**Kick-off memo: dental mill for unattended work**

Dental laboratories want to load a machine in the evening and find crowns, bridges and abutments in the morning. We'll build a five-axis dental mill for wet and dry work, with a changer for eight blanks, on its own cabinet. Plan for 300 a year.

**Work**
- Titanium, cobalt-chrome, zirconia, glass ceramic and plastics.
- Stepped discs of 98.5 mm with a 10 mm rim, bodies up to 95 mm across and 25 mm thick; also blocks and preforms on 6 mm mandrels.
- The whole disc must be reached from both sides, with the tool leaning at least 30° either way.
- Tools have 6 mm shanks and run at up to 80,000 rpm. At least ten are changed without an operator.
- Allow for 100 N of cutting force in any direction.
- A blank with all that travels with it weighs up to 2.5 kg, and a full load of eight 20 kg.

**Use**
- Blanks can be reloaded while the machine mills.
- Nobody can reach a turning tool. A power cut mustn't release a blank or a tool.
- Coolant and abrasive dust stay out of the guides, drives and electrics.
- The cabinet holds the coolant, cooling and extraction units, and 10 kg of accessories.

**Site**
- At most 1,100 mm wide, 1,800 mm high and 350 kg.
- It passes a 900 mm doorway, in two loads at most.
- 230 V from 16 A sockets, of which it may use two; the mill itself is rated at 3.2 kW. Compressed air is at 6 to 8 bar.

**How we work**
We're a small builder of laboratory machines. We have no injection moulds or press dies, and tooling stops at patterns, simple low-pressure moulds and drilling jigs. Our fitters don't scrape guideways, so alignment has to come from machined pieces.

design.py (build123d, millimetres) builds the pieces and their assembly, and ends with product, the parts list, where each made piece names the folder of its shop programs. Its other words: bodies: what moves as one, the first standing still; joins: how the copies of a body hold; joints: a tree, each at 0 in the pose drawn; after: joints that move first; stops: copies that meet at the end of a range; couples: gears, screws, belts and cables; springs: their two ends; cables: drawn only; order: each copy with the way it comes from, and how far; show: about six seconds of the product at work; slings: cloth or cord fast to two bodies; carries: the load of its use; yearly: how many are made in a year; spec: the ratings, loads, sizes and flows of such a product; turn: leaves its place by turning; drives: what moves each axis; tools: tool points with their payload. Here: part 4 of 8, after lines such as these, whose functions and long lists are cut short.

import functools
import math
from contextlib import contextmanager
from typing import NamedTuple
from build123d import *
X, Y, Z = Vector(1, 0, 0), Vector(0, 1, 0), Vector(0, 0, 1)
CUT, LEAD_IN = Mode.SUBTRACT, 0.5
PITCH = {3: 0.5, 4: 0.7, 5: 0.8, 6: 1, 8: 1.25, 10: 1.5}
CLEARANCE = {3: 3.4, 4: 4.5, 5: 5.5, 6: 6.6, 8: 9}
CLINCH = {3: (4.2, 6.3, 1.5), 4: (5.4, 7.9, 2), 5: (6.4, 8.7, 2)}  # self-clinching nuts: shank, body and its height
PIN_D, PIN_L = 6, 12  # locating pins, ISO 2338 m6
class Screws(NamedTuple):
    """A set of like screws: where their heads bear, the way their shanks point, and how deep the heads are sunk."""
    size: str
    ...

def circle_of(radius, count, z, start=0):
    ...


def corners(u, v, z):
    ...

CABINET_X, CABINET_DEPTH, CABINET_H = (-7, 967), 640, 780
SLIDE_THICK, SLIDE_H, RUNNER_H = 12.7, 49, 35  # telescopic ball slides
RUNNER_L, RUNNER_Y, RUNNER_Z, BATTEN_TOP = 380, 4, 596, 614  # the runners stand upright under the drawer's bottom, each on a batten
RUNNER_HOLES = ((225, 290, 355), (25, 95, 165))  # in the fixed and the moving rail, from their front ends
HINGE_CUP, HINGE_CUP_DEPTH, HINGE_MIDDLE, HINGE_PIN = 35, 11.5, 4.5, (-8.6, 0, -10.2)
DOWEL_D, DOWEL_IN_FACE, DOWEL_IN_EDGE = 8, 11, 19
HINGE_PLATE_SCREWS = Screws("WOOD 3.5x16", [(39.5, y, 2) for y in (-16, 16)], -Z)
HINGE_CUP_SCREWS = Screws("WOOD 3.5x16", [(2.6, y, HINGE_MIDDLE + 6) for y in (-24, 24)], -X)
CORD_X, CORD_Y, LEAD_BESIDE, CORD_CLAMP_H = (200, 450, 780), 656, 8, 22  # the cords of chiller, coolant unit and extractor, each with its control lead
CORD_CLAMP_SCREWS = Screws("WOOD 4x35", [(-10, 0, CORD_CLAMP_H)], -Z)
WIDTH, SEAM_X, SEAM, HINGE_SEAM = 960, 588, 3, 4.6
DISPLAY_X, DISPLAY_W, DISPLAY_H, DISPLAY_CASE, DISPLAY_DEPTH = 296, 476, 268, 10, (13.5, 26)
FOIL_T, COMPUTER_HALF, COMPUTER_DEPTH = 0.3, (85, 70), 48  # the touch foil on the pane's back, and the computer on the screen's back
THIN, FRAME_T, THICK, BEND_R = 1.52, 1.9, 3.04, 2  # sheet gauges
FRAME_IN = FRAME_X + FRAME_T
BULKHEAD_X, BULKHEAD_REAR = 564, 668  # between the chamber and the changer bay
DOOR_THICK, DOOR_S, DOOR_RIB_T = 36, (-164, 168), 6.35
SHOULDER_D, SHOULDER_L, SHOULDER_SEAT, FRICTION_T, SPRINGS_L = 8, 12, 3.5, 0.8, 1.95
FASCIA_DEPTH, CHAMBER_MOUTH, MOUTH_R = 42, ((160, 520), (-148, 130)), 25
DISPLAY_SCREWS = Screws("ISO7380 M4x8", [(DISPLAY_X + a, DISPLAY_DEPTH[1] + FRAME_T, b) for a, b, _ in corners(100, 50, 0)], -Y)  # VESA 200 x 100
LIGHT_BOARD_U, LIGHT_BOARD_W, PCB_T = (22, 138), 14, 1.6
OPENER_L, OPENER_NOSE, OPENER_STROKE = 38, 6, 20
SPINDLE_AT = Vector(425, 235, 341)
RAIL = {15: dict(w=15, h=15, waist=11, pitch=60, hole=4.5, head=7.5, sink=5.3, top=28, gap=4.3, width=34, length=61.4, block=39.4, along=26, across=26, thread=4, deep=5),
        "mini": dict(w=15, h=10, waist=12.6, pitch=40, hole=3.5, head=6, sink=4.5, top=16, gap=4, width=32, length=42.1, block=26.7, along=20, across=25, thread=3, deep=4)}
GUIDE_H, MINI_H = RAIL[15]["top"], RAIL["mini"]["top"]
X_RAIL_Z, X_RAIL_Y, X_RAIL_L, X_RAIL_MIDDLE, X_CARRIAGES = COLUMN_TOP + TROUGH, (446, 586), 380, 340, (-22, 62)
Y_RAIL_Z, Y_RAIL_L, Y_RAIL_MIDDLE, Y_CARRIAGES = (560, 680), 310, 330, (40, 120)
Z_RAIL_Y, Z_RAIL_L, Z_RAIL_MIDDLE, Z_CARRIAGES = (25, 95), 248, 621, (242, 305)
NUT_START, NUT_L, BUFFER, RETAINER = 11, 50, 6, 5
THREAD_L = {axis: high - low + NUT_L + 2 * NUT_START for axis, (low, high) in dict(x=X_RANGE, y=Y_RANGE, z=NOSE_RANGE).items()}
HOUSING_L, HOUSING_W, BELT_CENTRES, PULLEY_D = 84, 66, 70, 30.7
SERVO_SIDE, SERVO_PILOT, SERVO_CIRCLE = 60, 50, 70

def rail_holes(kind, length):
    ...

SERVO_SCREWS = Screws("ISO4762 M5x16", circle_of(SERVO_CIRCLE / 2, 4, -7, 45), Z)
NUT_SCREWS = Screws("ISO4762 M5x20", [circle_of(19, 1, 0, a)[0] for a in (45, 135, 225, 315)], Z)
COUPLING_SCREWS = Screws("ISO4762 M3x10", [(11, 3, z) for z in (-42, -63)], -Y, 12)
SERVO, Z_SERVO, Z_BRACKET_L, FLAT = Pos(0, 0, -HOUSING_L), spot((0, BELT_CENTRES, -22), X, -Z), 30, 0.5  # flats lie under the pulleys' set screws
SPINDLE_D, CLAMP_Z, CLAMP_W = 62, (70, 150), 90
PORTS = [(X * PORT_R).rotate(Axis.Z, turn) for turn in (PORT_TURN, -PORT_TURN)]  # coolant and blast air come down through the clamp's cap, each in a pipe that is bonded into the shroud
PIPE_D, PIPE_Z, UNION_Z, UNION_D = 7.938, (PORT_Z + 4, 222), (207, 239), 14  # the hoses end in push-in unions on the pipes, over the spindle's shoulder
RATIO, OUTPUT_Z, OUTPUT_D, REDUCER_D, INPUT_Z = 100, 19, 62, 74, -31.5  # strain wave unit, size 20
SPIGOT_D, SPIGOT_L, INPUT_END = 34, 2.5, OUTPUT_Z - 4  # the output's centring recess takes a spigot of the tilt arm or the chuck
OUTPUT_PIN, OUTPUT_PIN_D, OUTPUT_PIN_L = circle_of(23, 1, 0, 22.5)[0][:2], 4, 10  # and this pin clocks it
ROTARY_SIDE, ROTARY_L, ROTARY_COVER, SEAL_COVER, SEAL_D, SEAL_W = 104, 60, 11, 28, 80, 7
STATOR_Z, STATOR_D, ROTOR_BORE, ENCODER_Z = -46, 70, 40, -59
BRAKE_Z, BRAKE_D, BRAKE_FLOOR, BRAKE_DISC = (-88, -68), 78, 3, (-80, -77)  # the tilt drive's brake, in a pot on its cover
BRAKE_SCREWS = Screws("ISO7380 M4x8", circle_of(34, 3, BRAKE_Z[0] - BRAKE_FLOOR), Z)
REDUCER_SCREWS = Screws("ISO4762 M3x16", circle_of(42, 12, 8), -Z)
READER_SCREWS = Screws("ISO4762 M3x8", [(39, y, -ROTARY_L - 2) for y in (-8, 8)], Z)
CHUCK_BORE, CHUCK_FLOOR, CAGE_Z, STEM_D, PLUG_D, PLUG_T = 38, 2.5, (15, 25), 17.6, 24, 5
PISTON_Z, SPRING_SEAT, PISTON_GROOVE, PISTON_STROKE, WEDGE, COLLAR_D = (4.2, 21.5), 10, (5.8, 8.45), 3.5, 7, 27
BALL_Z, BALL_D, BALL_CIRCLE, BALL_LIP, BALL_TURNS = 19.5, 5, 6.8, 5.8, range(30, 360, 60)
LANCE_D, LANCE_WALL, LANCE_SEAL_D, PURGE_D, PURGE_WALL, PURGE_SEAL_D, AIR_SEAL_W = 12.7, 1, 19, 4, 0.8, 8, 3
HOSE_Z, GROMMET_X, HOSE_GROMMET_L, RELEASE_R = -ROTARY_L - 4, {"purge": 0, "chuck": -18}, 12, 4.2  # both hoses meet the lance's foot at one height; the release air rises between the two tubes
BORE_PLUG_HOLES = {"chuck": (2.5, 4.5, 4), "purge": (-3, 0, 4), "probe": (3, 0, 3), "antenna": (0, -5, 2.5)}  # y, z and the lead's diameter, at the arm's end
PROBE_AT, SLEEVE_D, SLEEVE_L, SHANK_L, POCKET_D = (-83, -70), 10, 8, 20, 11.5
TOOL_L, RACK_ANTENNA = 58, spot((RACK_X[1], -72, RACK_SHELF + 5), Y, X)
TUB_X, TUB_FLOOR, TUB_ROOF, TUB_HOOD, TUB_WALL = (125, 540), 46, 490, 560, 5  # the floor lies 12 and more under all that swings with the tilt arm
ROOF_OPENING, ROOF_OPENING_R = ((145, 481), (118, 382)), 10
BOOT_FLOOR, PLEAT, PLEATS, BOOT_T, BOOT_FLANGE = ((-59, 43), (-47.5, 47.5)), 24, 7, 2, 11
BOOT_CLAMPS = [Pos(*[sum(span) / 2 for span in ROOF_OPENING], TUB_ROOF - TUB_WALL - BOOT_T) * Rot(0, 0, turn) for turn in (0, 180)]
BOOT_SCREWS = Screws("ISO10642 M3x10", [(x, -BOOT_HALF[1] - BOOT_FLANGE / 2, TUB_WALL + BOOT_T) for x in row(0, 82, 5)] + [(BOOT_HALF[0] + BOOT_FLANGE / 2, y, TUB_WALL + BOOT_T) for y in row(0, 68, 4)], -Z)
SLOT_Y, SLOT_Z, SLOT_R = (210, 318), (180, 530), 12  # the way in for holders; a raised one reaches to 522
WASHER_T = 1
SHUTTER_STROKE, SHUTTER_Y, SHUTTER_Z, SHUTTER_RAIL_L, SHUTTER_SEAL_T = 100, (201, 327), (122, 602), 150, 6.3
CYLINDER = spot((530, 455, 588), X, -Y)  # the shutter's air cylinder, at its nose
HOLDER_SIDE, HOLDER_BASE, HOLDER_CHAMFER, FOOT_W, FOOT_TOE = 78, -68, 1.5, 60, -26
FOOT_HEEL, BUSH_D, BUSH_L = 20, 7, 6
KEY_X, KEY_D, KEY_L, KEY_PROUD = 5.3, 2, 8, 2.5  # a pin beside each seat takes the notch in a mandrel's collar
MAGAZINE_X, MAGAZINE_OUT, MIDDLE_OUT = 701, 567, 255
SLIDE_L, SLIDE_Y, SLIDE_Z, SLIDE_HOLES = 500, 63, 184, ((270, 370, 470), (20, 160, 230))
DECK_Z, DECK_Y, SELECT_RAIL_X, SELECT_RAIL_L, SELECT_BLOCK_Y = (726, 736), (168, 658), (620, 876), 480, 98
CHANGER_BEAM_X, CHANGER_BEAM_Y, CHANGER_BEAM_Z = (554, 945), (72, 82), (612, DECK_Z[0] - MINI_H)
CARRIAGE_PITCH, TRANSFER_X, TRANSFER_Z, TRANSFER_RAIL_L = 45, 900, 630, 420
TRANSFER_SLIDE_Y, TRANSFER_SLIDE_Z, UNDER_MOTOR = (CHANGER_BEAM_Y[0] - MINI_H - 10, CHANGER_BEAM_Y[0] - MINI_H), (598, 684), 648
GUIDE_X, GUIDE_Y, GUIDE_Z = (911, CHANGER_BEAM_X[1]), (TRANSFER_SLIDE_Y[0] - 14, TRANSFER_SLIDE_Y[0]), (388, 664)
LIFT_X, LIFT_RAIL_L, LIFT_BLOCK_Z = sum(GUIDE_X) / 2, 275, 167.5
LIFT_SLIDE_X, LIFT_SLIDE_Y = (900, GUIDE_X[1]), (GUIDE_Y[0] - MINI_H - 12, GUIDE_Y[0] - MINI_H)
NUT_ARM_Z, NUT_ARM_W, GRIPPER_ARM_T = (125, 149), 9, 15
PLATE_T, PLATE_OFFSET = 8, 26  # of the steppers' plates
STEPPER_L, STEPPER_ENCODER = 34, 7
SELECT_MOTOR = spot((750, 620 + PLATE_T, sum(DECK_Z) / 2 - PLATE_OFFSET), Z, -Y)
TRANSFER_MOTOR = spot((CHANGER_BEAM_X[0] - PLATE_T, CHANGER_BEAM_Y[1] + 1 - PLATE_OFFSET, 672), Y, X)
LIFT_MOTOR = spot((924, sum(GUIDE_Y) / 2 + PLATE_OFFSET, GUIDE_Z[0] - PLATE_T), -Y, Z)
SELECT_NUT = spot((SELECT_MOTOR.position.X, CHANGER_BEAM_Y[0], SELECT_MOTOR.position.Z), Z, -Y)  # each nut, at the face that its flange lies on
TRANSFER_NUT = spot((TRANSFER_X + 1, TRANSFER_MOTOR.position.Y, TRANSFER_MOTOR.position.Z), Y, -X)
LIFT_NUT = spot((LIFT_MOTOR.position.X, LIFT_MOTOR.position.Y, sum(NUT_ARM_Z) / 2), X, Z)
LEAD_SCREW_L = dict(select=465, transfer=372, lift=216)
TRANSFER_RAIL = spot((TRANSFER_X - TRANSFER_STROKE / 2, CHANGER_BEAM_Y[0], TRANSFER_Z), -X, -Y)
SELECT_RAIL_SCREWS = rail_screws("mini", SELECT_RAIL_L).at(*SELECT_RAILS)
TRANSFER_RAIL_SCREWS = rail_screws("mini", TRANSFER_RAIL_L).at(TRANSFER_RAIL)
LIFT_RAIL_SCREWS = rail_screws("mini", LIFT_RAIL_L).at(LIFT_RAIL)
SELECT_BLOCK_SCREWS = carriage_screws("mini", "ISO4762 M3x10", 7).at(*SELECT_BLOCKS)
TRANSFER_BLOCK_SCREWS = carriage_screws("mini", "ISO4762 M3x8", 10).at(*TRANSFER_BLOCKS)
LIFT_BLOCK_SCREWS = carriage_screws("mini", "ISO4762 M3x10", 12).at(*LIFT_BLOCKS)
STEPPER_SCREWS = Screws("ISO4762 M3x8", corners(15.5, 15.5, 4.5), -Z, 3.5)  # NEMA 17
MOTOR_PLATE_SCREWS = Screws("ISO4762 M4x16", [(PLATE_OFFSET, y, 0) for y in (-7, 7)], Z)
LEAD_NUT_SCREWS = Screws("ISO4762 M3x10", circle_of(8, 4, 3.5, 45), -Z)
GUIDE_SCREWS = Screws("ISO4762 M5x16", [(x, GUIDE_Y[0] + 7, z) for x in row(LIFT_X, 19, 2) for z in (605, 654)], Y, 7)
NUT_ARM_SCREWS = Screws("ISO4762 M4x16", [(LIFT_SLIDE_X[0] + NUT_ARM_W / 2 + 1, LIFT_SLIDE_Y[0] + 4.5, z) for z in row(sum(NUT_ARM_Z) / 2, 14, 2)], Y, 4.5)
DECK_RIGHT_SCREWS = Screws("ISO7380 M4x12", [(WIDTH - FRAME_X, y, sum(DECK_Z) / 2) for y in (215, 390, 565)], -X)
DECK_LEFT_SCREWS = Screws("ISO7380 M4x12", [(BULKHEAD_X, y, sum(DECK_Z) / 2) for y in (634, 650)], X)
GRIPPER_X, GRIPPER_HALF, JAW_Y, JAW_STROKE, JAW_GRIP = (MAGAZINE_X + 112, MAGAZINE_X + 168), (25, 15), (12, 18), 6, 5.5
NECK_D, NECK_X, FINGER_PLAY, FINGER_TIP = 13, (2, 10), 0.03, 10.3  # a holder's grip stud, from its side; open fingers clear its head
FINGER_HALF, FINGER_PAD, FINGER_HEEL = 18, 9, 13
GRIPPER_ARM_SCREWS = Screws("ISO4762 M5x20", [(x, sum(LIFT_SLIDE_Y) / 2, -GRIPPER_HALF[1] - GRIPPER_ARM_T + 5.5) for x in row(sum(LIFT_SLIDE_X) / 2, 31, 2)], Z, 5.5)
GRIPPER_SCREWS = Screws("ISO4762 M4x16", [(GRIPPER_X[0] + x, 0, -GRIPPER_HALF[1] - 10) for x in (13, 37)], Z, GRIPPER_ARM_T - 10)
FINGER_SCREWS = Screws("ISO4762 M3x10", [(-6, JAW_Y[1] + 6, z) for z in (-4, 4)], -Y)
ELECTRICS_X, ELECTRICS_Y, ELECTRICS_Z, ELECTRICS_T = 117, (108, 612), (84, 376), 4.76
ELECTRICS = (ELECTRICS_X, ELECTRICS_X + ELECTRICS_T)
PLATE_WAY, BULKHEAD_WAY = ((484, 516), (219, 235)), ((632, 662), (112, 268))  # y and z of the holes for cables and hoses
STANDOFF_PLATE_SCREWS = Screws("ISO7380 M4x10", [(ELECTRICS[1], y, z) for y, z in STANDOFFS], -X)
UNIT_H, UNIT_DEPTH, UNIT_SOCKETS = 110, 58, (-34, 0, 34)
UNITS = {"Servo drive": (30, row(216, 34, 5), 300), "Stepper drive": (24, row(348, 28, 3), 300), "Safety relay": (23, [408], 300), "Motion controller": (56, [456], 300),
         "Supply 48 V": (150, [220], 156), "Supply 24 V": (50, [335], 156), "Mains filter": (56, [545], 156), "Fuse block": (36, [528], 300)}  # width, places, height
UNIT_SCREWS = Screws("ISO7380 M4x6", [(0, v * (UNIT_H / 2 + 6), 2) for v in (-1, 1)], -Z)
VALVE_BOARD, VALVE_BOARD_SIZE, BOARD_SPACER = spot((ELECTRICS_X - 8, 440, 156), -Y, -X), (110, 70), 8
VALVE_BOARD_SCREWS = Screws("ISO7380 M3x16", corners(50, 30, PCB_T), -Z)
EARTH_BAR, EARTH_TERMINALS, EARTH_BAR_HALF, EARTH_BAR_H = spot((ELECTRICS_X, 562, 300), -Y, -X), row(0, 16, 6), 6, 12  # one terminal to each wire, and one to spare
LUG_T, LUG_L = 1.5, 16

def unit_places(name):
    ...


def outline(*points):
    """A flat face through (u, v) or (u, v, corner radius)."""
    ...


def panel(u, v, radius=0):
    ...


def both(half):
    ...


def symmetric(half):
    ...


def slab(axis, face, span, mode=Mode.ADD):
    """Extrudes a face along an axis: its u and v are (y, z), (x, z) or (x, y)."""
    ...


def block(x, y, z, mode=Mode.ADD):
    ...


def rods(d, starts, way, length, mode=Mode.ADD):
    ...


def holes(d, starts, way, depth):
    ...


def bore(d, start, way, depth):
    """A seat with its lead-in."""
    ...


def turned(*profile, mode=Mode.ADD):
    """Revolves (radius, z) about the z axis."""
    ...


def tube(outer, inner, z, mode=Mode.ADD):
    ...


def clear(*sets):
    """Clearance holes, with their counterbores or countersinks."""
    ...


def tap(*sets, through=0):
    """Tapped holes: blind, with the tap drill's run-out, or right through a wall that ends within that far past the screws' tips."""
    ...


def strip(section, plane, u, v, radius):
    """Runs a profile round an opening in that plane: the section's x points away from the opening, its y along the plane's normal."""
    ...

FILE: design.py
# ================================================================ changer
def make_changer_deck():
    left, right, notch = BULKHEAD_X + FRAME_T, WIDTH - FRAME_IN, SELECT_MOTOR.position
    with BuildPart() as deck:
        slab(Z, outline((left + 30, DECK_Y[0], 5), (920, DECK_Y[0], 10), (right, 196), (right, 590), (896, 590, 8), (896, DECK_Y[1], 4), (notch.X + 55, DECK_Y[1], 4), (notch.X + 55, notch.Y - PLATE_T, 5), (notch.X - 55, notch.Y - PLATE_T, 5),
                        (notch.X - 55, DECK_Y[1], 4), (left, DECK_Y[1]), (left, 600), (left + 30, 570, 20)), DECK_Z)
        slab(Z, panel((650, 846), (215, 570), 20), DECK_Z, CUT)
        tap(SELECT_RAIL_SCREWS, through=5)
        tap(DECK_LEFT_SCREWS, DECK_RIGHT_SCREWS, MOTOR_PLATE_SCREWS.at(SELECT_MOTOR))
    return deck.part


def make_motor_plate():
    with BuildPart() as plate:
        slab(Z, outline((-21, 21, 3), (-21, -21, 3), (21, -21, 3), (21, -12, 3.5), (PLATE_OFFSET + 5, -12, 3), (PLATE_OFFSET + 5, 12, 3), (21, 12, 3.5), (21, 21, 3)), (0, PLATE_T))
        holes(22.5, [(0, 0, 0)], Z, PLATE_T)
        clear(STEPPER_SCREWS, MOTOR_PLATE_SCREWS)
    return plate.part


def make_changer_beam():
    """Its rail runs on to the left, under the transfer motor."""
    (left, right), (low, high), nut, motor = CHANGER_BEAM_X, CHANGER_BEAM_Z, SELECT_NUT.position, TRANSFER_MOTOR.position
    end = TRANSFER_RAIL.position.X - TRANSFER_RAIL_L / 2
    with BuildPart() as beam:
        slab(Y, outline((end, low), (right, low), (right, high - 30), (SELECT_RAIL_X[1] + 20, high), (nut.X + 30, high, 10), (nut.X + 14, nut.Z + 12, 5), (nut.X - 14, nut.Z + 12, 5), (nut.X - 30, high, 10), (SELECT_RAIL_X[0] - 20, high),
                        (left + 20, motor.Z + 13, 12), (left, motor.Z + 13), (left, UNDER_MOTOR - 5, 5), (end, UNDER_MOTOR - 5)), CHANGER_BEAM_Y)
        block((left, left + 14), (CHANGER_BEAM_Y[1], motor.Y + PLATE_OFFSET + 5), (motor.Z - 13, motor.Z + 13))
        for x in SELECT_RAIL_X:
            block((x - 19, x + 19), (CHANGER_BEAM_Y[1], SELECT_BLOCK_Y + 16), (high - 7, high))
        holes(10.5, [nut], Y, 10)
        holes(5.5, [(x, CHANGER_BEAM_Y[0], low + 36) for x in (582, 622, 736, 764)], Y, 10)  # for the ties of its loom
        clear(SELECT_BLOCK_SCREWS)
        tap(TRANSFER_RAIL_SCREWS, LEAD_NUT_SCREWS.at(SELECT_NUT), through=5)
        tap(MOTOR_PLATE_SCREWS.at(TRANSFER_MOTOR))
    return beam.part


def make_transfer_slide():
    """Its low left end passes under the transfer motor."""
    (low, high), (left, right), nut, sole = TRANSFER_SLIDE_Z, GUIDE_X, TRANSFER_NUT.position, CHANGER_BEAM_Z[0]
    end = TRANSFER_X - CARRIAGE_PITCH / 2 - 18
    with BuildPart() as slide:
        slab(Y, outline((left, low, 3), (right, low, 3), (right, high), (nut.X, high), (nut.X, UNDER_MOTOR, 5), (end, UNDER_MOTOR, 3), (end, sole, 3), (left, sole, 5)), TRANSFER_SLIDE_Y)
        block((nut.X, right), (TRANSFER_SLIDE_Y[1], nut.Y + 11), (nut.Z - 12, high))
        holes(10.5, [nut], X, right - nut.X)
        clear(TRANSFER_BLOCK_SCREWS)
        tap(LEAD_NUT_SCREWS.at(TRANSFER_NUT))
        tap(GUIDE_SCREWS, through=1)
    return slide.part


def make_lift_guide():
    """The lift motor's cable passes the notch at its foot."""
    (left, right), (low, high) = GUIDE_X, GUIDE_Z
    with BuildPart() as guide:
        slab(Y, outline((left, low), (right - 7, low), (right - 7, low + 30, 8), (right, low + 37), (right, high, 3), (left, high, 3)), GUIDE_Y)
        tap(LIFT_RAIL_SCREWS, MOTOR_PLATE_SCREWS.at(LIFT_MOTOR))
        clear(GUIDE_SCREWS)
    return guide.part


def make_lift_slide():
    (left, right), low, high = LIFT_SLIDE_X, -GRIPPER_HALF[1], LIFT_BLOCK_Z + CARRIAGE_PITCH / 2 + 15
    with BuildPart() as slide:
        slab(Y, outline((left, low), (right, low), (right, high, 3), (GUIDE_X[0] - 1, high, 3), (left, NUT_ARM_Z[1] + 6, 8)), LIFT_SLIDE_Y)
        clear(LIFT_BLOCK_SCREWS, NUT_ARM_SCREWS)
        tap(GRIPPER_ARM_SCREWS)
    return slide.part


def make_lift_nut_arm():
    """It reaches round the guide, from the slide to the nut."""
    nut, left, face = LIFT_NUT.position, LIFT_SLIDE_X[0] + 1, LIFT_SLIDE_Y[1]
    inner = left + NUT_ARM_W
    with BuildPart() as arm:
        slab(Z, outline((left, face), (inner, face), (inner, nut.Y - 12, 5), (nut.X + 12, nut.Y - 12, 4), (nut.X + 12, nut.Y + 12, 4), (left, nut.Y + 12, 8)), NUT_ARM_Z)
        block((left, nut.X + 12), (GUIDE_Y[1], nut.Y + 12), (nut.Z, NUT_ARM_Z[1]), CUT)
        holes(10.5, [nut], -Z, nut.Z - NUT_ARM_Z[0])
        tap(LEAD_NUT_SCREWS.at(LIFT_NUT), through=6)
        tap(NUT_ARM_SCREWS)
    return arm.part


def make_gripper_arm():
    (left, right), (front, rear), top, half = LIFT_SLIDE_X, LIFT_SLIDE_Y, -GRIPPER_HALF[1], GRIPPER_HALF[0] - 6
    with BuildPart() as arm:
        slab(Z, outline((GRIPPER_X[0] + 2, -half, 4), (GRIPPER_X[1] + 10, -half, 20), (left + 10, front - 4, 20), (right, front - 4, 4), (right, rear + 4, 4), (left, rear + 4, 20), (GRIPPER_X[1], half, 20), (GRIPPER_X[0] + 2, half, 4)),
             (top - GRIPPER_ARM_T, top))
        clear(GRIPPER_ARM_SCREWS, GRIPPER_SCREWS)
    return arm.part


def make_gripper_finger():
    """Its pad clamps the face of a holder's frame, against swing. Its notch takes the grip stud's neck; the holder hangs on the stud's head and leans on the lower heel, so it stands level."""
    side, back = MAGAZINE_X + HOLDER_SIDE - GRIPPER_X[0], JAW_Y[1]
    collar = NECK_X[0] + 0.3
    with BuildPart() as finger:
        block((side - FINGER_PAD, -1), (back, back + 6), both(FINGER_HALF))
        block((side + collar, side + NECK_X[1] - FINGER_PLAY), (FINGER_TIP, back), both(FINGER_HALF))
        block((side + FINGER_PLAY, side + collar), (FINGER_HEEL, back), both(FINGER_HALF))
        holes(NECK_D + 2 * FINGER_PLAY, [(side, JAW_GRIP, 0)], X, NECK_X[1])
        holes(20, [(side, JAW_GRIP, 0)], X, collar)
        clear(FINGER_SCREWS)
    return finger.part


# ================================================================ electrics
def cable_way(way, more=0):
    y, z = way
    return panel((y[0] - more, y[1] + more), (z[0] - more, z[1] + more), 7 + more)


def make_electrics_plate():
    with BuildPart() as plate:
        slab(X, panel(ELECTRICS_Y, ELECTRICS_Z, 5), ELECTRICS)
        slab(X, cable_way(PLATE_WAY), ELECTRICS, CUT)
        tap(*[UNIT_SCREWS.at(*unit_places(name)) for name in UNITS], VALVE_BOARD_SCREWS.at(VALVE_BOARD), UNIT_SCREWS.at(EARTH_BAR), through=2)
        clear(STANDOFF_PLATE_SCREWS)
    return plate.part


def make_valve_board():
    with BuildPart() as board:
        block(both(VALVE_BOARD_SIZE[0] / 2), both(VALVE_BOARD_SIZE[1] / 2), (0, PCB_T))
        holes(3.2, VALVE_BOARD_SCREWS.seats, -Z, PCB_T)
    return board.part


@functools.cache
def make_screw(size):
    kind, d, length = size.split()[0], Screws(size, [], Z).d, Screws(size, [], Z).length
    r, socket = d / 2, {3: 2.5, 4: 3, 5: 4, 6: 5, 8: 6}.get(d)
    head = {"ISO4762": lambda: [(r, 0), (w := {3: 2.75, 4: 3.5, 5: 4.25, 6: 5, 8: 6.5}[d], 0), (w, 0.9 * d), (w - 0.1 * d, d), (0, d)],
            "ISO7380": lambda: [(r, 0), (0.95 * d, 0), (0.95 * d, 0.08 * d), (0.78 * d, 0.32 * d), (0.42 * d, 0.55 * d), (0, 0.55 * d)],
            "ISO10642": lambda: [(r, -0.62 * d), (1.12 * d, 0), (0, 0)],
            "WOOD": lambda: [(r, -r), (d, 0), (0, 0)],
            "TAPPING": lambda: [(r, 0), (0.95 * d, 0), (0.95 * d, 0.48 * d), (0.62 * d, 0.83 * d), (0, 0.83 * d)]}[kind]()
    tip = [(0, -length), (0.1 * d, -length), (r, 0.8 * d - length)] if kind in ("WOOD", "TAPPING") else [(0, -length), (0.38 * d, -length), (r, 0.12 * d - length)]
    with BuildPart() as screw:
        turned(*tip, *head)
        if kind.startswith("ISO"):
            with BuildSketch(Plane.XY.offset(head[-1][1])):
                RegularPolygon(socket / 2 * (1 if kind == "ISO4762" else 0.8), 6, major_radius=False)
            extrude(amount=-0.4 * d, mode=CUT)
    return screw.part


def ring(outer, inner, z):
    with BuildPart() as part:
        tube(outer, inner, z)
    return part.part


def pin(d, z, chamfered=0.4):
    with BuildPart() as part:
        turned((0, z[0]), (d / 2 - chamfered, z[0]), (d / 2, z[0] + chamfered), (d / 2, z[1] - chamfered), (d / 2 - chamfered, z[1]), (0, z[1]))
    return part.part


def hexagon(across, z, mode=Mode.ADD):
    with BuildSketch() as sketch:
        RegularPolygon(across / 2, 6, major_radius=False)
    slab(Z, sketch.sketch, z, mode)


def tapped(screws, deep):
    """The threads in a bought part that these screws go into, which end so deep in it, a little past their tips."""
    ends = [Vector(seat) + screws.way * (screws.length + 1) for seat in screws.seats]
    return [{"male": False, "d": screws.d, "pitch": PITCH[screws.d], "from": list(end - screws.way * deep), "to": list(end)} for end in ends]


def threads(screws):
    holes(screws.d, screws.seats, screws.way, screws.length + 1)


def make_dowel():
    return pin(DOWEL_D, (-DOWEL_IN_FACE, DOWEL_IN_EDGE), 1)


def make_stop_pin():
    return pin(6, (0, 20), 0.6)


def make_chuck_pin():
    """Relieved toward the stud, so that it only clocks the foot."""
    with BuildPart() as locator:
        turned((0, 0), (1.6, 0), (2, 0.4), (2, 8), (1, 10), (0, 10))
        for side in (-1, 1):
            slab(Z, outline((-2.5, 0), (0, side * 1.6), (2.5, 0), (2.5, side * 3), (-2.5, side * 3)).moved(Pos(0, side * 0.2)), (5, 10), CUT)
    return locator.part


def make_locating_pin():
    return pin(PIN_D, (0, PIN_L), 0.6)


def make_output_pin():
    return pin(OUTPUT_PIN_D, (0, OUTPUT_PIN_L))


def make_key_pin():
    return pin(KEY_D, (0, KEY_L), 0.25)


def make_foot_bush():
    with BuildPart() as bush:
        tube(BUSH_D, 4.02, (0, BUSH_L))
        bore(4.02, (0, 0, 0), Z, 1)
    return bush.part


def make_shoulder_screw():
    r = SHOULDER_D / 2 - 0.01
    with BuildPart() as screw:
        turned((0, -SHOULDER_L - 11), (3, -SHOULDER_L - 11), (3, -SHOULDER_L), (r, -SHOULDER_L), (r, 0), (6.5, 0), (6.5, 5.5), (0, 5.5))
        with BuildSketch(Plane.XY.offset(5.5)):
            RegularPolygon(2, 6, major_radius=False)
        extrude(amount=-3.3, mode=CUT)
    return screw.part


def make_friction_washer():
    return ring(16, 8.2, (0, FRICTION_T))


def make_disc_springs():
    """Two, rim to rim, as pressed."""
    with BuildPart() as pair:
        turned((4.1, 0), (4.6, 0), (8, SPRINGS_L / 2 - 0.9), (8, SPRINGS_L / 2 + 0.9), (4.6, SPRINGS_L), (4.1, SPRINGS_L), (4.1, SPRINGS_L - 0.9), (7.5, SPRINGS_L / 2), (4.1, 0.9))
    return pair.part


def make_levelling_foot():
    with BuildPart() as foot:
        turned((0, 0), (20, 0), (20, 7), (9, 11), (5, 11), (5, 38), (0, 38))
    return foot.part

# ---------------------------------------------------------------- telescopic slides: the fixed rail's back on z = 0, its front end at x = 0
def slide_channel(height, web, lip, curl, x):
    low, high = sorted((web, lip))
    slab(X, panel(both(height / 2), (low, high)), x)
    slab(X, panel(both(height / 2 - 1 - curl), (low + 1, high) if web < lip else (low, high - 1)), x, CUT)
    slab(X, panel(both(height / 2 - 1), (low + 1, high - 1)), x, CUT)


def ball_rows(d, y, x, mode=Mode.ADD):
    rods(d, [(x[0], side * y, 7.6) for side in (-1, 1)], X, x[1] - x[0], mode)


def fixed_rail(height, length, screws):
    with BuildPart() as rail:
        slide_channel(height, 0, SLIDE_THICK - 1.8, 1.5, (-length, 0))
        ball_rows(3.3, height / 2 - 2.25, (-length, 0), CUT)
        block((-length, 1 - length), both(6), (0, SLIDE_THICK - 3))  # end stop
        holes(4.5, [(-x, 0, 0) for x in screws], Z, 1)
    return rail.part


def middle_rail(height, length):
    with BuildPart() as rail:
        slide_channel(height - 7, 3.4, SLIDE_THICK - 1.4, 1.5, (1 - length, -1))
        ball_rows(3.2, height / 2 - 2.25, (-0.96 * length, -0.56 * length))
        ball_rows(3.2, height / 2 - 5.75, (-0.36 * length, -0.04 * length))
        block((1 - length, 2 - length), both(height / 2 - 6), (3.4, SLIDE_THICK - 1.4))  # end stop
        for x, half in (((-20, -10), 5), ((-36, -28), 4), ((-64, -42), 3)):
            slab(Z, panel(x, both(half), 2.9), (3, 5), CUT)
        for y in both(height / 2 - 9.5):  # rolled beads
            block((1 - length, -1), (y - 1.5, y + 1.5), (3.4, 3.7), CUT)
    return rail.part


def moving_rail(height, length, screws):
    with BuildPart() as rail:
        slide_channel(height - 14, SLIDE_THICK, 5.2, 0, (2 - length, 0))
        ball_rows(3.3, height / 2 - 5.75, (-length, 0), CUT)
        holes(4.5, [(-x - spare, 0, SLIDE_THICK) for x in screws for spare in (0, 11)], -Z, 1)
        for x in screws:  # adjusting slots, along and across
            slab(Z, panel((-x - 30, -x - 19), both(2.3), 2.2), (SLIDE_THICK - 1, SLIDE_THICK), CUT)
            slab(Z, panel((6 - x, 10.5 - x), both(5), 2.2), (SLIDE_THICK - 1, SLIDE_THICK), CUT)
    return rail.part


def make_magazine_fixed_rail():
    return fixed_rail(SLIDE_H, SLIDE_L, SLIDE_HOLES[0])


def make_magazine_middle_rail():
    return middle_rail(SLIDE_H, SLIDE_L)


def make_magazine_moving_rail():
    return moving_rail(SLIDE_H, SLIDE_L, SLIDE_HOLES[1])


def make_runner_fixed_rail():
    return fixed_rail(RUNNER_H, RUNNER_L, RUNNER_HOLES[0])


def make_runner_middle_rail():
    return middle_rail(RUNNER_H, RUNNER_L)


def make_runner_moving_rail():
    return moving_rail(RUNNER_H, RUNNER_L, RUNNER_HOLES[1])


def make_cup_hinge_arm():
    x, _, z = HINGE_PIN
    with BuildPart() as arm:
        slab(Z, panel((32.5, 46.5), both(23), 6), (0, 2))
        block((13.5, 59.5), both(6.5), (0, 12))
        slab(Y, outline((x - 2.1, z - 1.5), (x + 1.5, z - 1.5), (x + 1.5, z + 1.5), (x - 0.6, z + 1.5), (x - 0.6, z + 11), (3, z + 11), (14.5, 5), (14.5, 12), (5, z + 16), (x - 2.1, z + 14)), both(3.8))
        holes(2.06, [(x, -5, z)], Y, 10)
        with Locations(*HINGE_PLATE_SCREWS.seats):
            CounterSinkHole(2.1, 3.55, counter_sink_angle=90)
    return arm.part


def make_cup_hinge_cup():
    with BuildPart() as cup:
        slab(X, panel(both(31), (HINGE_MIDDLE - 0.5, HINGE_MIDDLE + 12.5), 6), (0, 1.2))
        rods(HINGE_CUP, [(1.2, 0, HINGE_MIDDLE)], -X, HINGE_CUP_DEPTH + 1.2)
        holes(HINGE_CUP - 1.2, [(1.2, 0, HINGE_MIDDLE)], -X, HINGE_CUP_DEPTH + 0.7)
        rods(2, [(HINGE_PIN[0], -7.4, HINGE_PIN[2])], Y, 14.8)
        holes(4.2, HINGE_CUP_SCREWS.seats, -X, 3)
    return cup.part


# ---------------------------------------------------------------- guides, screws, motors
def rail_section(kind, play):
    r = RAIL[kind]
    w, n, h = r["w"] / 2 + play, r["waist"] / 2 + play, r["h"]
    return symmetric([(w, -play), (w, h * 0.45), (n, h * 0.58), (n, h * 0.68), (w, h * 0.8), (w, h + play)])


def profile_rail(kind, length):
    r = RAIL[kind]
    with BuildPart() as rail:
        slab(X, rail_section(kind, 0), both(length / 2))
        with Locations(*[(x, 0, r["h"]) for x in rail_holes(kind, length)]):
            CounterBoreHole(r["hole"] / 2, r["head"] / 2, r["sink"])
    return rail.part


@functools.cache
def carriage(kind):
    r = RAIL[kind]
    with BuildPart() as runner:
        block(both(r["block"] / 2), both(r["width"] / 2), (r["gap"], r["top"]))
        block(both(r["length"] / 2), both(r["width"] / 2 - 0.5), (r["gap"], r["top"] - 1))  # end caps with wipers
        slab(X, rail_section(kind, 0.05), both(r["length"] / 2), CUT)
        holes(r["thread"], corners(r["along"] / 2, r["across"] / 2, r["top"]), -Z, r["deep"])
    return runner.part


def make_x_rail():
    return profile_rail(15, X_RAIL_L)


def make_y_rail():
    return profile_rail(15, Y_RAIL_L)


def make_z_rail():
    return profile_rail(15, Z_RAIL_L)


def make_carriage():
    return carriage(15)


def make_select_rail():
    return profile_rail("mini", SELECT_RAIL_L)


def make_transfer_rail():
    return profile_rail("mini", TRANSFER_RAIL_L)


def make_lift_rail():
    return profile_rail("mini", LIFT_RAIL_L)


def make_shutter_rail():
    return profile_rail("mini", SHUTTER_RAIL_L)


def make_small_carriage():
    return carriage("mini")


def carriage_threads(kind):
    r = RAIL[kind]
    return [{"male": False, "d": r["thread"], "pitch": PITCH[r["thread"]], "from": list(p), "to": [p[0], p[1], p[2] - r["deep"]]} for p in corners(r["along"] / 2, r["across"] / 2, r["top"])]


def ball_screw(length):
    with BuildPart() as screw:
        turned((0, -51), (5, -51), (5, -36), (6, -36), (6, -16), (6.005, -16), (6.005, 0), (8, 0), (8, length), (5.005, length), (5.005, length + 11), (0, length + 11))
    return screw.part


def make_x_ball_screw():
    return ball_screw(THREAD_L["x"])


def make_y_ball_screw():
    return ball_screw(THREAD_L["y"])


def make_z_ball_screw():
    with BuildPart() as screw:
        add(ball_screw(THREAD_L["z"]))
        block((5 - FLAT, 6), both(5), (-51, -36), CUT)
    return screw.part


def make_ball_nut():
    with BuildPart() as nut:
        rods(48, [(0, 0, 0)], Z, 10)
        block(both(24), both(20), (0, 10), Mode.INTERSECT)
        rods(28, [(0, 0, 0)], Z, NUT_L)
        holes(16.4, [(0, 0, 0)], Z, NUT_L)
        holes(5.5, [*NUT_SCREWS.seats, (19, 0, 0), (-19, 0, 0)], Z, 10)
    return nut.part


def make_fixed_bearing_inner():
    return ring(18.6, 12, (-16, 0))


def make_fixed_bearing_outer():
    return ring(28, 18.7, (-16, 0))


def make_end_bearing_inner():
    """With its row of balls, which runs in the outer ring's groove."""
    with BuildPart() as race:
        tube(15.1, 10, (0, 8))
        tube(20, 15, (2, 6))
    return race.part


def make_end_bearing_outer():
    with BuildPart() as race:
        tube(26, 15.2, (0, 8))
        tube(20.1, 15, (1.95, 6.05), CUT)
    return race.part


def make_lock_nut():
    with BuildPart() as nut:
        turned((6, -30), (11, -30), (11, -21), (8.5, -21), (8.5, -16), (6, -16))
        with PolarLocations(11, 4):
            Box(3, 3, 80, mode=CUT)
    return nut.part


def make_buffer_ring():
    return ring(27, 17, (0, BUFFER))


def make_bellows_coupling():
    with BuildPart() as coupling:
        turned((5, -37), (15, -37), (15, -47), (13, -47), (13, -58), (15, -58), (15, -68), (7, -68), (7, -53), (5, -53))
        for z in ((-47, -37), (-68, -58)):
            block((0, 15), both(0.5), z, CUT)
        threads(COUPLING_SCREWS)
        clear(COUPLING_SCREWS._replace(size="ISO4762 M3x3"))
    return coupling.part


def servo_case(length):
    half = SERVO_SIDE / 2
    with BuildPart() as case:
        slab(Z, panel(both(half), both(half), 2), (-7, 0))
        slab(Z, symmetric([(12, -half), (half, -12), (half, 12), (12, half)]), (-length, -7))
        rods(SERVO_PILOT, [(0, 0, 0)], Z, 3)
        holes(14.1, [(0, 0, 3)], -Z, 60)
        holes(5.5, SERVO_SCREWS.seats, Z, 7)
        rods(14, [(0, 0, -length)], -Z, 6)  # one keyed socket for motor, brake and encoder
    return case.part


def make_servo_case():
    return servo_case(92)


def make_brake_servo_case():
    return servo_case(122)


def make_servo_shaft():
    return pin(14, (-55, 30))


def make_brake_servo_shaft():
    with BuildPart() as shaft:
        add(pin(14, (-56, 30)))
        block((7 - FLAT, 8), both(7), (10, 30), CUT)
    return shaft.part


def pulley(bore):
    with BuildPart() as wheel:
        turned((bore / 2, 0), (12, 0), (12, 7), (17, 7), (17, 8), (PULLEY_D / 2, 8), (PULLEY_D / 2, 18), (17, 18), (17, 19), (bore / 2, 19))
        holes(4, [(0, 0, 3.5)], X, 12)
    return wheel.part


def make_screw_pulley():
    return pulley(10)


def make_motor_pulley():
    return pulley(14)


def make_toothed_belt():
    with BuildPart() as belt:
        with BuildSketch(Plane.XY.offset(8.5)):
            with Locations((0, BELT_CENTRES / 2)):
                SlotCenterToCenter(BELT_CENTRES, PULLEY_D + 3, rotation=90)
                SlotCenterToCenter(BELT_CENTRES, PULLEY_D, rotation=90, mode=CUT)
        extrude(amount=9)
    return belt.part


def make_spindle_housing():
    with BuildPart() as housing:
        turned((8.05, 17.5), (12, 17.5), (12, 27), (22, 35), (22, 56), (SPINDLE_D / 2, 58), (SPINDLE_D / 2, 200), (26, 204), (26, 235), (0, 235), (0, 190), (8.05, 190))
        rods(8, circle_of(16, 4, 235, 45), Z, 10)  # water in and out, collet air, sealing air
        rods(14, [(0, 0, 235)], Z, 14)
    return housing.part


def make_spindle_shaft():
    with BuildPart() as shaft:
        turned((3, 0), (6, 0), (8, 3), (8, 188), (0, 188), (0, 16), (3, 16))
    return shaft.part


def make_milling_tool():
    """The end of its shank is on z = 0."""
    with BuildPart() as tool:
        turned((0, 0), (3, 0), (3, -SHANK_L), (SLEEVE_D / 2, -SHANK_L), (SLEEVE_D / 2, 0.8 - SHANK_L - SLEEVE_L), (SLEEVE_D / 2 - 0.8, -SHANK_L - SLEEVE_L), (3, -SHANK_L - SLEEVE_L), (3, 19 - TOOL_L), (1, 14 - TOOL_L), (1, 1 - TOOL_L), (0, -TOOL_L))
    return tool.part


def make_tool_pocket():
    """Only its six ribs touch the tool's sleeve, and they have room to spread."""
    with BuildPart() as pocket:
        tube(POCKET_D - 0.1, SLEEVE_D + 0.3, (-SLEEVE_L, 0))
        rods(0.8, circle_of(SLEEVE_D / 2 + 0.25, 6, -SLEEVE_L), Z, SLEEVE_L)
    return pocket.part


def make_tool_probe():
    with BuildPart() as probe:
        turned((0, -40), (6, -40), (6, 0), (8, 0), (8, 12), (5, 14), (5, 20), (0, 20))
    return probe.part


def make_reducer_housing():
    with BuildPart() as case:
        turned((13.45, -25.5), (REDUCER_D / 2 - 0.8, -25.5), (REDUCER_D / 2, -24.7), (REDUCER_D / 2, 0), (47.5, 0), (47.5, 8), (REDUCER_D / 2, 8), (REDUCER_D / 2, OUTPUT_Z - 1), (31.05, OUTPUT_Z - 1), (31.05, 2), (13.45, 2))
        holes(3.5, REDUCER_SCREWS.seats, -Z, 8)
    return case.part


OUTPUT_THREADS = Screws("ISO4762 M4x5", circle_of(23, 8, OUTPUT_Z), -Z)
INPUT_THREADS = Screws("ISO4762 M3x3.5", circle_of(13.75, 6, INPUT_Z), Z)


def make_reducer_output():
    with BuildPart() as disc:
        tube(OUTPUT_D, 26.9, (2.1, OUTPUT_Z))
        bore(SPIGOT_D, (0, 0, OUTPUT_Z), -Z, SPIGOT_L + 0.5)
        holes(OUTPUT_PIN_D - 0.01, [(*OUTPUT_PIN, OUTPUT_Z)], -Z, OUTPUT_PIN_L / 2)
        threads(OUTPUT_THREADS)
    return disc.part


def make_reducer_input():
    with BuildPart() as shaft:
        turned((10.5, INPUT_Z), (17, INPUT_Z), (17, -25.6), (13.4, -25.6), (13.4, 0), (13, 0), (13, INPUT_END), (10.5, INPUT_END))
        threads(INPUT_THREADS)
    return shaft.part


def make_torque_motor_stator():
    with BuildPart() as stator:
        tube(STATOR_D, 51, (STATOR_Z, STATOR_Z + 10))
        tube(STATOR_D - 4, 52, (STATOR_Z - 5, STATOR_Z + 15))  # end windings
    return stator.part


def make_torque_motor_rotor():
    return ring(49.8, ROTOR_BORE, (STATOR_Z, STATOR_Z + 10))


def make_encoder_ring():
    return ring(52, ROTOR_BORE, (ENCODER_Z, ENCODER_Z + 4))


def make_encoder_reader():
    with BuildPart() as reader:
        block((21, 43), both(12), (-ROTARY_L - 2, -ROTARY_L))
        block((22, 32), both(8), (-ROTARY_L - 5, -ROTARY_L - 2))
        clear(READER_SCREWS)
    return reader.part


def make_brake_body():
    """Its springs grip the rotor's disc until the coil frees it."""
    (low, high), (under, over), r = BRAKE_Z, BRAKE_DISC, BRAKE_D / 2
    with BuildPart() as case:
        turned((11, low), (r, low), (r, high), (18, high), (18, over + 0.2), (30.5, over + 0.2), (30.5, under - 0.2), (11, under - 0.2))
        threads(BRAKE_SCREWS)
    return case.part


def make_brake_rotor():
    """Its tail is bonded into the rotor hub."""
    (under, over), tail = BRAKE_DISC, 17.235
    with BuildPart() as disc:
        turned((10.6, under), (30, under), (30, over), (tail, over), (tail, STATOR_Z), (10.6, STATOR_Z))
    return disc.part


def make_shaft_seal():
    with BuildPart() as seal:
        low, high = SEAL_COVER - SEAL_W, SEAL_COVER
        turned((SEAL_D / 2 + 0.1, low), (SEAL_D / 2 + 0.1, high), (OUTPUT_D / 2 + 1, high), (OUTPUT_D / 2 - 0.2, low + 3), (OUTPUT_D / 2 - 0.2, low + 2), (OUTPUT_D / 2 + 2, low + 1), (OUTPUT_D / 2 + 3, high - 2), (SEAL_D / 2 - 2, high - 2), (SEAL_D / 2 - 2, low))
    return seal.part


def make_chuck_ball():
    with BuildPart() as ball:
        Sphere(BALL_D / 2)
    return ball.part


def make_chuck_spring():
    return ring(37, 28, (SPRING_SEAT, CAGE_Z[1]))


def make_piston_seal():
    with BuildPart() as seal:
        Torus(18, 1)
    return seal.part


def make_lance_seal():
    return ring(LANCE_SEAL_D + 0.1, LANCE_D - 0.7, (CHUCK_FLOOR - AIR_SEAL_W, CHUCK_FLOOR))


def make_purge_seal():
    return ring(PURGE_SEAL_D + 0.1, PURGE_D - 0.5, (0, AIR_SEAL_W))


def make_hose_nipple():
    with BuildPart() as nipple:
        turned((0.9, 0), (1.5, 0), (1.5, 1.5), (2.25, 1.5), (2.25, 3), (1.3, 3), (1.3, 7), (1.7, 7), (1.2, 10), (0.9, 10))
    return nipple.part


def make_hose_grommet():
    return ring(6.2, 4, (0, HOSE_GROMMET_L))


def push_in_union(hose):
    """Each end has an O-ring and a toothed collet; the lower one takes a feed pipe."""
    (low, high), r, stop = UNION_Z, UNION_D / 2, PIPE_Z[1]
    with BuildPart() as union:
        turned((PIPE_D / 2, low), (r, low), (r, low + 2), (r - 1.5, low + 2), (r - 1.5, low + 3), (r, low + 3), (r, high - 3), (r - 1.5, high - 3), (r - 1.5, high - 2), (r, high - 2), (r, high),
               (hose / 2, high), (hose / 2, stop + 2), (hose / 2 - 1, stop + 2), (hose / 2 - 1, stop), (PIPE_D / 2, stop))
    return union.part


def make_coolant_union():
    return push_in_union(8)


def make_blast_union():
    return push_in_union(4)


def make_cable_sleeve():
    return ring(19.95, 17, (BRAKE_Z[0] - BRAKE_FLOOR, INPUT_END))


def make_bore_plug():
    with BuildPart() as plug:
        turned((0, -1.5), (11.5, -1.5), (11.5, 0), (10.6, 0), (10.6, 5), (0, 5))
        for x, y, d in BORE_PLUG_HOLES.values():
            holes(d, [(x, y, -1.5)], Z, 6.5)
    return plug.part


def make_head_boot():
    """Shuts the tub's roof round the spindle. Its floor is bonded under the spindle's clamp, and its flange is screwed up against the roof."""
    (x, y, nose), wall, roof = SPINDLE_AT, BOOT_T, TUB_ROOF - TUB_WALL
    low, high, steps = nose + CLAMP_Z[0], roof - wall - THICK - 1, 2 * PLEATS + 1
    floor = [x + BOOT_FLOOR[0][0], x + BOOT_FLOOR[0][1], y + BOOT_FLOOR[1][0], y + BOOT_FLOOR[1][1]]
    rim = [*ROOF_OPENING[0], *ROOF_OPENING[1]]
    neck = [rim[0] + PLEAT, floor[1], rim[2] + PLEAT, rim[3] - PLEAT]
    folds = [([a + (b - a) * k / (steps - 1) + out * PLEAT * (k % 2) for a, b, out in zip(floor, neck, (-1, 1, -1, 1))], low + (high - low) * k / steps) for k in range(steps)]
    folds += [(rim, high), (rim, roof - wall)]
    corner = lambda z: ROOF_OPENING_R if z > low else wall + 1.5  # tight at the floor, round the Z slide
    with BuildPart() as boot:
        for inset, mode in ((0, Mode.ADD), (wall, CUT)):
            loft([Plane.XY.offset(z) * panel((a + inset, b - inset), (c + inset, d - inset), corner(z) - inset) for (a, b, c, d), z in folds], ruled=True, mode=mode)
        for more, radius, mode in ((BOOT_FLANGE, 4, Mode.ADD), (-wall, ROOF_OPENING_R - wall, CUT)):
            slab(Z, panel((rim[0] - more, rim[1] + more), (rim[2] - more, rim[3] + more), radius), (roof - wall, roof), mode)
        holes(CLEARANCE[3], BOOT_SCREWS.at(*BOOT_CLAMPS).seats, -Z, BOOT_SCREWS.length)
        slab(Z, panel(floor[:2], floor[2:], corner(low)), (low - 1, low))
        holes(74, [(x, y, low)], -Z, 1)
        block((x - 28, x - 11), (y - 43, y + 43), (low - 1, low), CUT)
        holes(14, [port + (x, y, low) for port in PORTS], -Z, 1)
    return boot.part


def make_door_seal():
    """A clip-on profile round the chamber's mouth: it grips fascia and tub together and covers their seam. Its hollow bulb, 7 high when free, lies as the door presses it, with 35 N in all."""
    grip = FRAME_T + TUB_WALL
    with BuildSketch() as section:
        add(outline((-1.5, 1.5), (9, 1.5), (9, -0.1), (0, -0.1), (0, 0.1 - grip), (7, 0.1 - grip), (7, -1.5 - grip), (-1.5, -1.5 - grip)))
        for wall, mode in ((0, Mode.ADD), (0.8, CUT)):
            add(panel((0.5 + wall, 8.5 - wall), (0.7 + wall, FASCIA_DEPTH - DOOR_THICK + 0.2 - wall), 2.6 - wall), mode=mode)
    with BuildPart() as seal:
        strip(section.sketch, Plane.XZ.offset(-FASCIA_DEPTH), *CHAMBER_MOUTH, MOUTH_R)
    return seal.part


def make_shutter_seal():
    """A hollow, flocked D profile, 8 high when free, as the tub presses it, with 25 N in all. It still seals where that wall is 1.5 out of place."""
    with BuildSketch() as section:
        for wall, mode in ((0, Mode.ADD), (0.8, CUT)):
            add(outline((wall, -wall), (8 - wall, -wall), (8 - wall, wall - SHUTTER_SEAL_T, 3.9 - wall), (wall, wall - SHUTTER_SEAL_T, 3.9 - wall)), mode=mode)
    with BuildPart() as seal:
        strip(section.sketch, Plane.YZ.offset(BULKHEAD_X - MINI_H - FRAME_T), SLOT_Y, SLOT_Z, SLOT_R)
    return seal.part


def make_stepper_case():
    with BuildPart() as case:
        slab(Z, symmetric([(16.5, -21), (21, -16.5), (21, 16.5), (16.5, 21)]), (-STEPPER_L, 0))
        slab(Z, panel(both(19), both(19), 6), (-STEPPER_L - STEPPER_ENCODER, -STEPPER_L))
        rods(22, [(0, 0, 0)], Z, 2)
        holes(8.1, [(0, 0, 2)], -Z, 32)
        threads(STEPPER_SCREWS)
    return case.part


def make_select_lead_screw():
    return pin(8, (-29, LEAD_SCREW_L["select"]))


def make_transfer_lead_screw():
    return pin(8, (-29, LEAD_SCREW_L["transfer"]))


def make_lift_lead_screw():
    return pin(8, (-29, LEAD_SCREW_L["lift"]))


def make_lead_nut():
    with BuildPart() as nut:
        turned((4, -11.5), (5.1, -11.5), (5.1, 0), (11, 0), (11, 3.5), (4, 3.5))
        holes(3.4, LEAD_NUT_SCREWS.seats, -Z, 3.5)
    return nut.part


def make_lift_stepper_case():
    return make_stepper_case()


def make_lift_lead_nut():
    return make_lead_nut()


def make_gripper_body():
    with BuildPart() as body:
        slab(X, panel(both(GRIPPER_HALF[0]), both(GRIPPER_HALF[1]), 2), GRIPPER_X)
        block((GRIPPER_X[0], GRIPPER_X[0] + 3), both(GRIPPER_HALF[0]), both(5.05), CUT)
        block((GRIPPER_X[0] + 3, GRIPPER_X[0] + 6), both(GRIPPER_HALF[0]), both(7.05), CUT)
        threads(GRIPPER_SCREWS)
    return body.part


def make_gripper_jaw():
    with BuildPart() as jaw:
        block((-11, -0.1), JAW_Y, both(8))
        block((-0.1, 3.05), (JAW_Y[0] - 4, JAW_Y[1] + 3), both(5))
        block((3.05, 5.95), (JAW_Y[0] - 4, JAW_Y[1] + 3), both(7))
        threads(FINGER_SCREWS)
    return jaw.part


ROD_OUT = CYLINDER.position.Y - SHUTTER_Y[1] - FRAME_T - BEND_R  # from the cylinder's nose to the shutter's tab


def make_shutter_cylinder():
    with BuildPart() as barrel:
        turned((3.05, 16), (8, 16), (8, 0), (10, 0), (10, -14), (8.7, -14), (8.7, -128), (10, -128), (10, -142), (0, -142), (0, -130), (8, -130), (8, -12), (3.05, -12))
    return barrel.part


def make_shutter_rod():
    with BuildPart() as rod:
        turned((0, -30), (7.95, -30), (7.95, -12), (3, -12), (3, ROD_OUT - 4), (5, ROD_OUT - 4), (5, ROD_OUT), (3, ROD_OUT), (3, ROD_OUT + 8), (0, ROD_OUT + 8))
    return rod.part


def make_cylinder_switch():
    with BuildPart() as switch:
        tube(20.4, 17.4, both(4))
        block(both(8.2), (-11, 0), both(4), CUT)  # its clip's mouth
        block(both(11), (-11, -5), both(4), CUT)
        block(both(3), (9, 15), both(10))
    return switch.part


def make_opener_barrel():
    with BuildPart() as barrel:
        turned((2.03, OPENER_NOSE), (4, OPENER_NOSE), (4, 0), (8, 0), (8, -OPENER_L), (0, -OPENER_L), (0, 4 - OPENER_L), (6, 4 - OPENER_L), (6, 10 - OPENER_L + OPENER_STROKE), (2.03, 10 - OPENER_L + OPENER_STROKE))
    return barrel.part


def make_opener_rod():
    with BuildPart() as rod:
        turned((0, 4 - OPENER_L), (5.97, 4 - OPENER_L), (5.97, 10 - OPENER_L), (2, 10 - OPENER_L), (2, OPENER_NOSE - 0.5), (1.5, OPENER_NOSE), (0, OPENER_NOSE))
    return rod.part


def make_opener_nut():
    return nut(13, 8, 4)


def nut(across, d, high):
    with BuildPart() as part:
        hexagon(across, (0, high))
        holes(d, [(0, 0, 0)], Z, high)
    return part.part


def clinch_nut(d):
    shank, body, high = CLINCH[d]
    with BuildPart() as part:
        turned((d / 2, -0.9), (shank / 2, -0.9), (shank / 2, 0), (body / 2, 0), (body / 2, high), (d / 2, high))
    return part.part


def make_clinch_nut_m3():
    return clinch_nut(3)


def make_clinch_nut_m4():
    return clinch_nut(4)


def make_clinch_nut_m5():
    return clinch_nut(5)


def make_earth_stud():
    return pin(4, (0, 12))


def make_earth_lug():
    with BuildPart() as lug:
        tube(8, 4.3, (0, LUG_T))
        block((3, 9), both(2), (0, LUG_T))
        rods(4, [(8, 0, 2)], X, LUG_L - 8)
    return lug.part


def make_earth_bar():
    """Each terminal's screw presses one wire into its hole."""
    with BuildPart() as bar:
        block(both(EARTH_BAR_HALF), both(UNIT_H / 2 - 5), (0, EARTH_BAR_H))
        slab(Z, panel(both(EARTH_BAR_HALF), both(UNIT_H / 2 + 12), 3), (0, 2))
        rods(7, [(0, y, EARTH_BAR_H) for y in EARTH_TERMINALS], Z, 3)
        holes(4, [(-EARTH_BAR_HALF, y, EARTH_BAR_H / 2) for y in EARTH_TERMINALS], X, 9)
        holes(4.5, UNIT_SCREWS.seats, -Z, 2)
    return bar.part


def make_cord_clamp():
    with BuildPart() as clamp:
        slab(Z, panel((-16, 14), both(6), 2), (0, CORD_CLAMP_H))
        for x, d in ((0, 6), (LEAD_BESIDE, 4)):
            holes(d, [(x, -6, CORD_Y - CABINET_DEPTH)], Y, 12)
        with Locations(*CORD_CLAMP_SCREWS.seats):
            CounterSinkHole(2.2, 4.05, counter_sink_angle=90)
    return clamp.part


def make_cylinder_nut():
    return nut(22, 16, 6)


def make_rod_nut():
    return nut(10, 6, 3.2)


def make_motor_nut():
    return nut(8, 5, 4.7)


def make_earth_nut():
    return nut(7, 4, 3.2)


def make_catch_nut():
    return nut(17, 12, 4)


def make_tub_spacer():
    return ring(8, 4.3, (0, BULKHEAD_X - TUB_X[1]))


def make_tub_washer():
    return ring(12, 4.3, (0, WASHER_T))


def make_board_spacer():
    return ring(6, 3.2, (-BOARD_SPACER, 0))


def grommet(way, wall):
    with BuildPart() as lining:
        slab(X, cable_way(way), wall)
        for x in ((wall[0] - 1.5, wall[0]), (wall[1], wall[1] + 1.5)):
            slab(X, cable_way(way, 0.8), x)
        slab(X, cable_way(way, -2), (wall[0] - 2, wall[1] + 2), CUT)
    return lining.part


def make_cable_grommet():
    return grommet(PLATE_WAY, ELECTRICS)


def make_bulkhead_grommet():
    return grommet(BULKHEAD_WAY, (BULKHEAD_X, BULKHEAD_X + FRAME_T))


def make_standoff():
    length = ELECTRICS_X - FRAME_IN
    with BuildPart() as post:
        hexagon(8, (0, length))
        holes(4, [(0, 0, 0), (0, 0, length - 9)], Z, 9)
    return post.part


# ---------------------------------------------------------------- electrical and fluid units
def make_panel_computer():
    w, h = DISPLAY_W / 2 + DISPLAY_CASE, DISPLAY_H / 2 + DISPLAY_CASE
    with BuildPart() as case:
        block((DISPLAY_X - w, DISPLAY_X + w), DISPLAY_DEPTH, both(h))
        slab(Y, Pos(DISPLAY_X, 0) * panel(both(COMPUTER_HALF[0]), both(COMPUTER_HALF[1]), 3), (DISPLAY_DEPTH[1], COMPUTER_DEPTH))
        threads(DISPLAY_SCREWS)
    return case.part
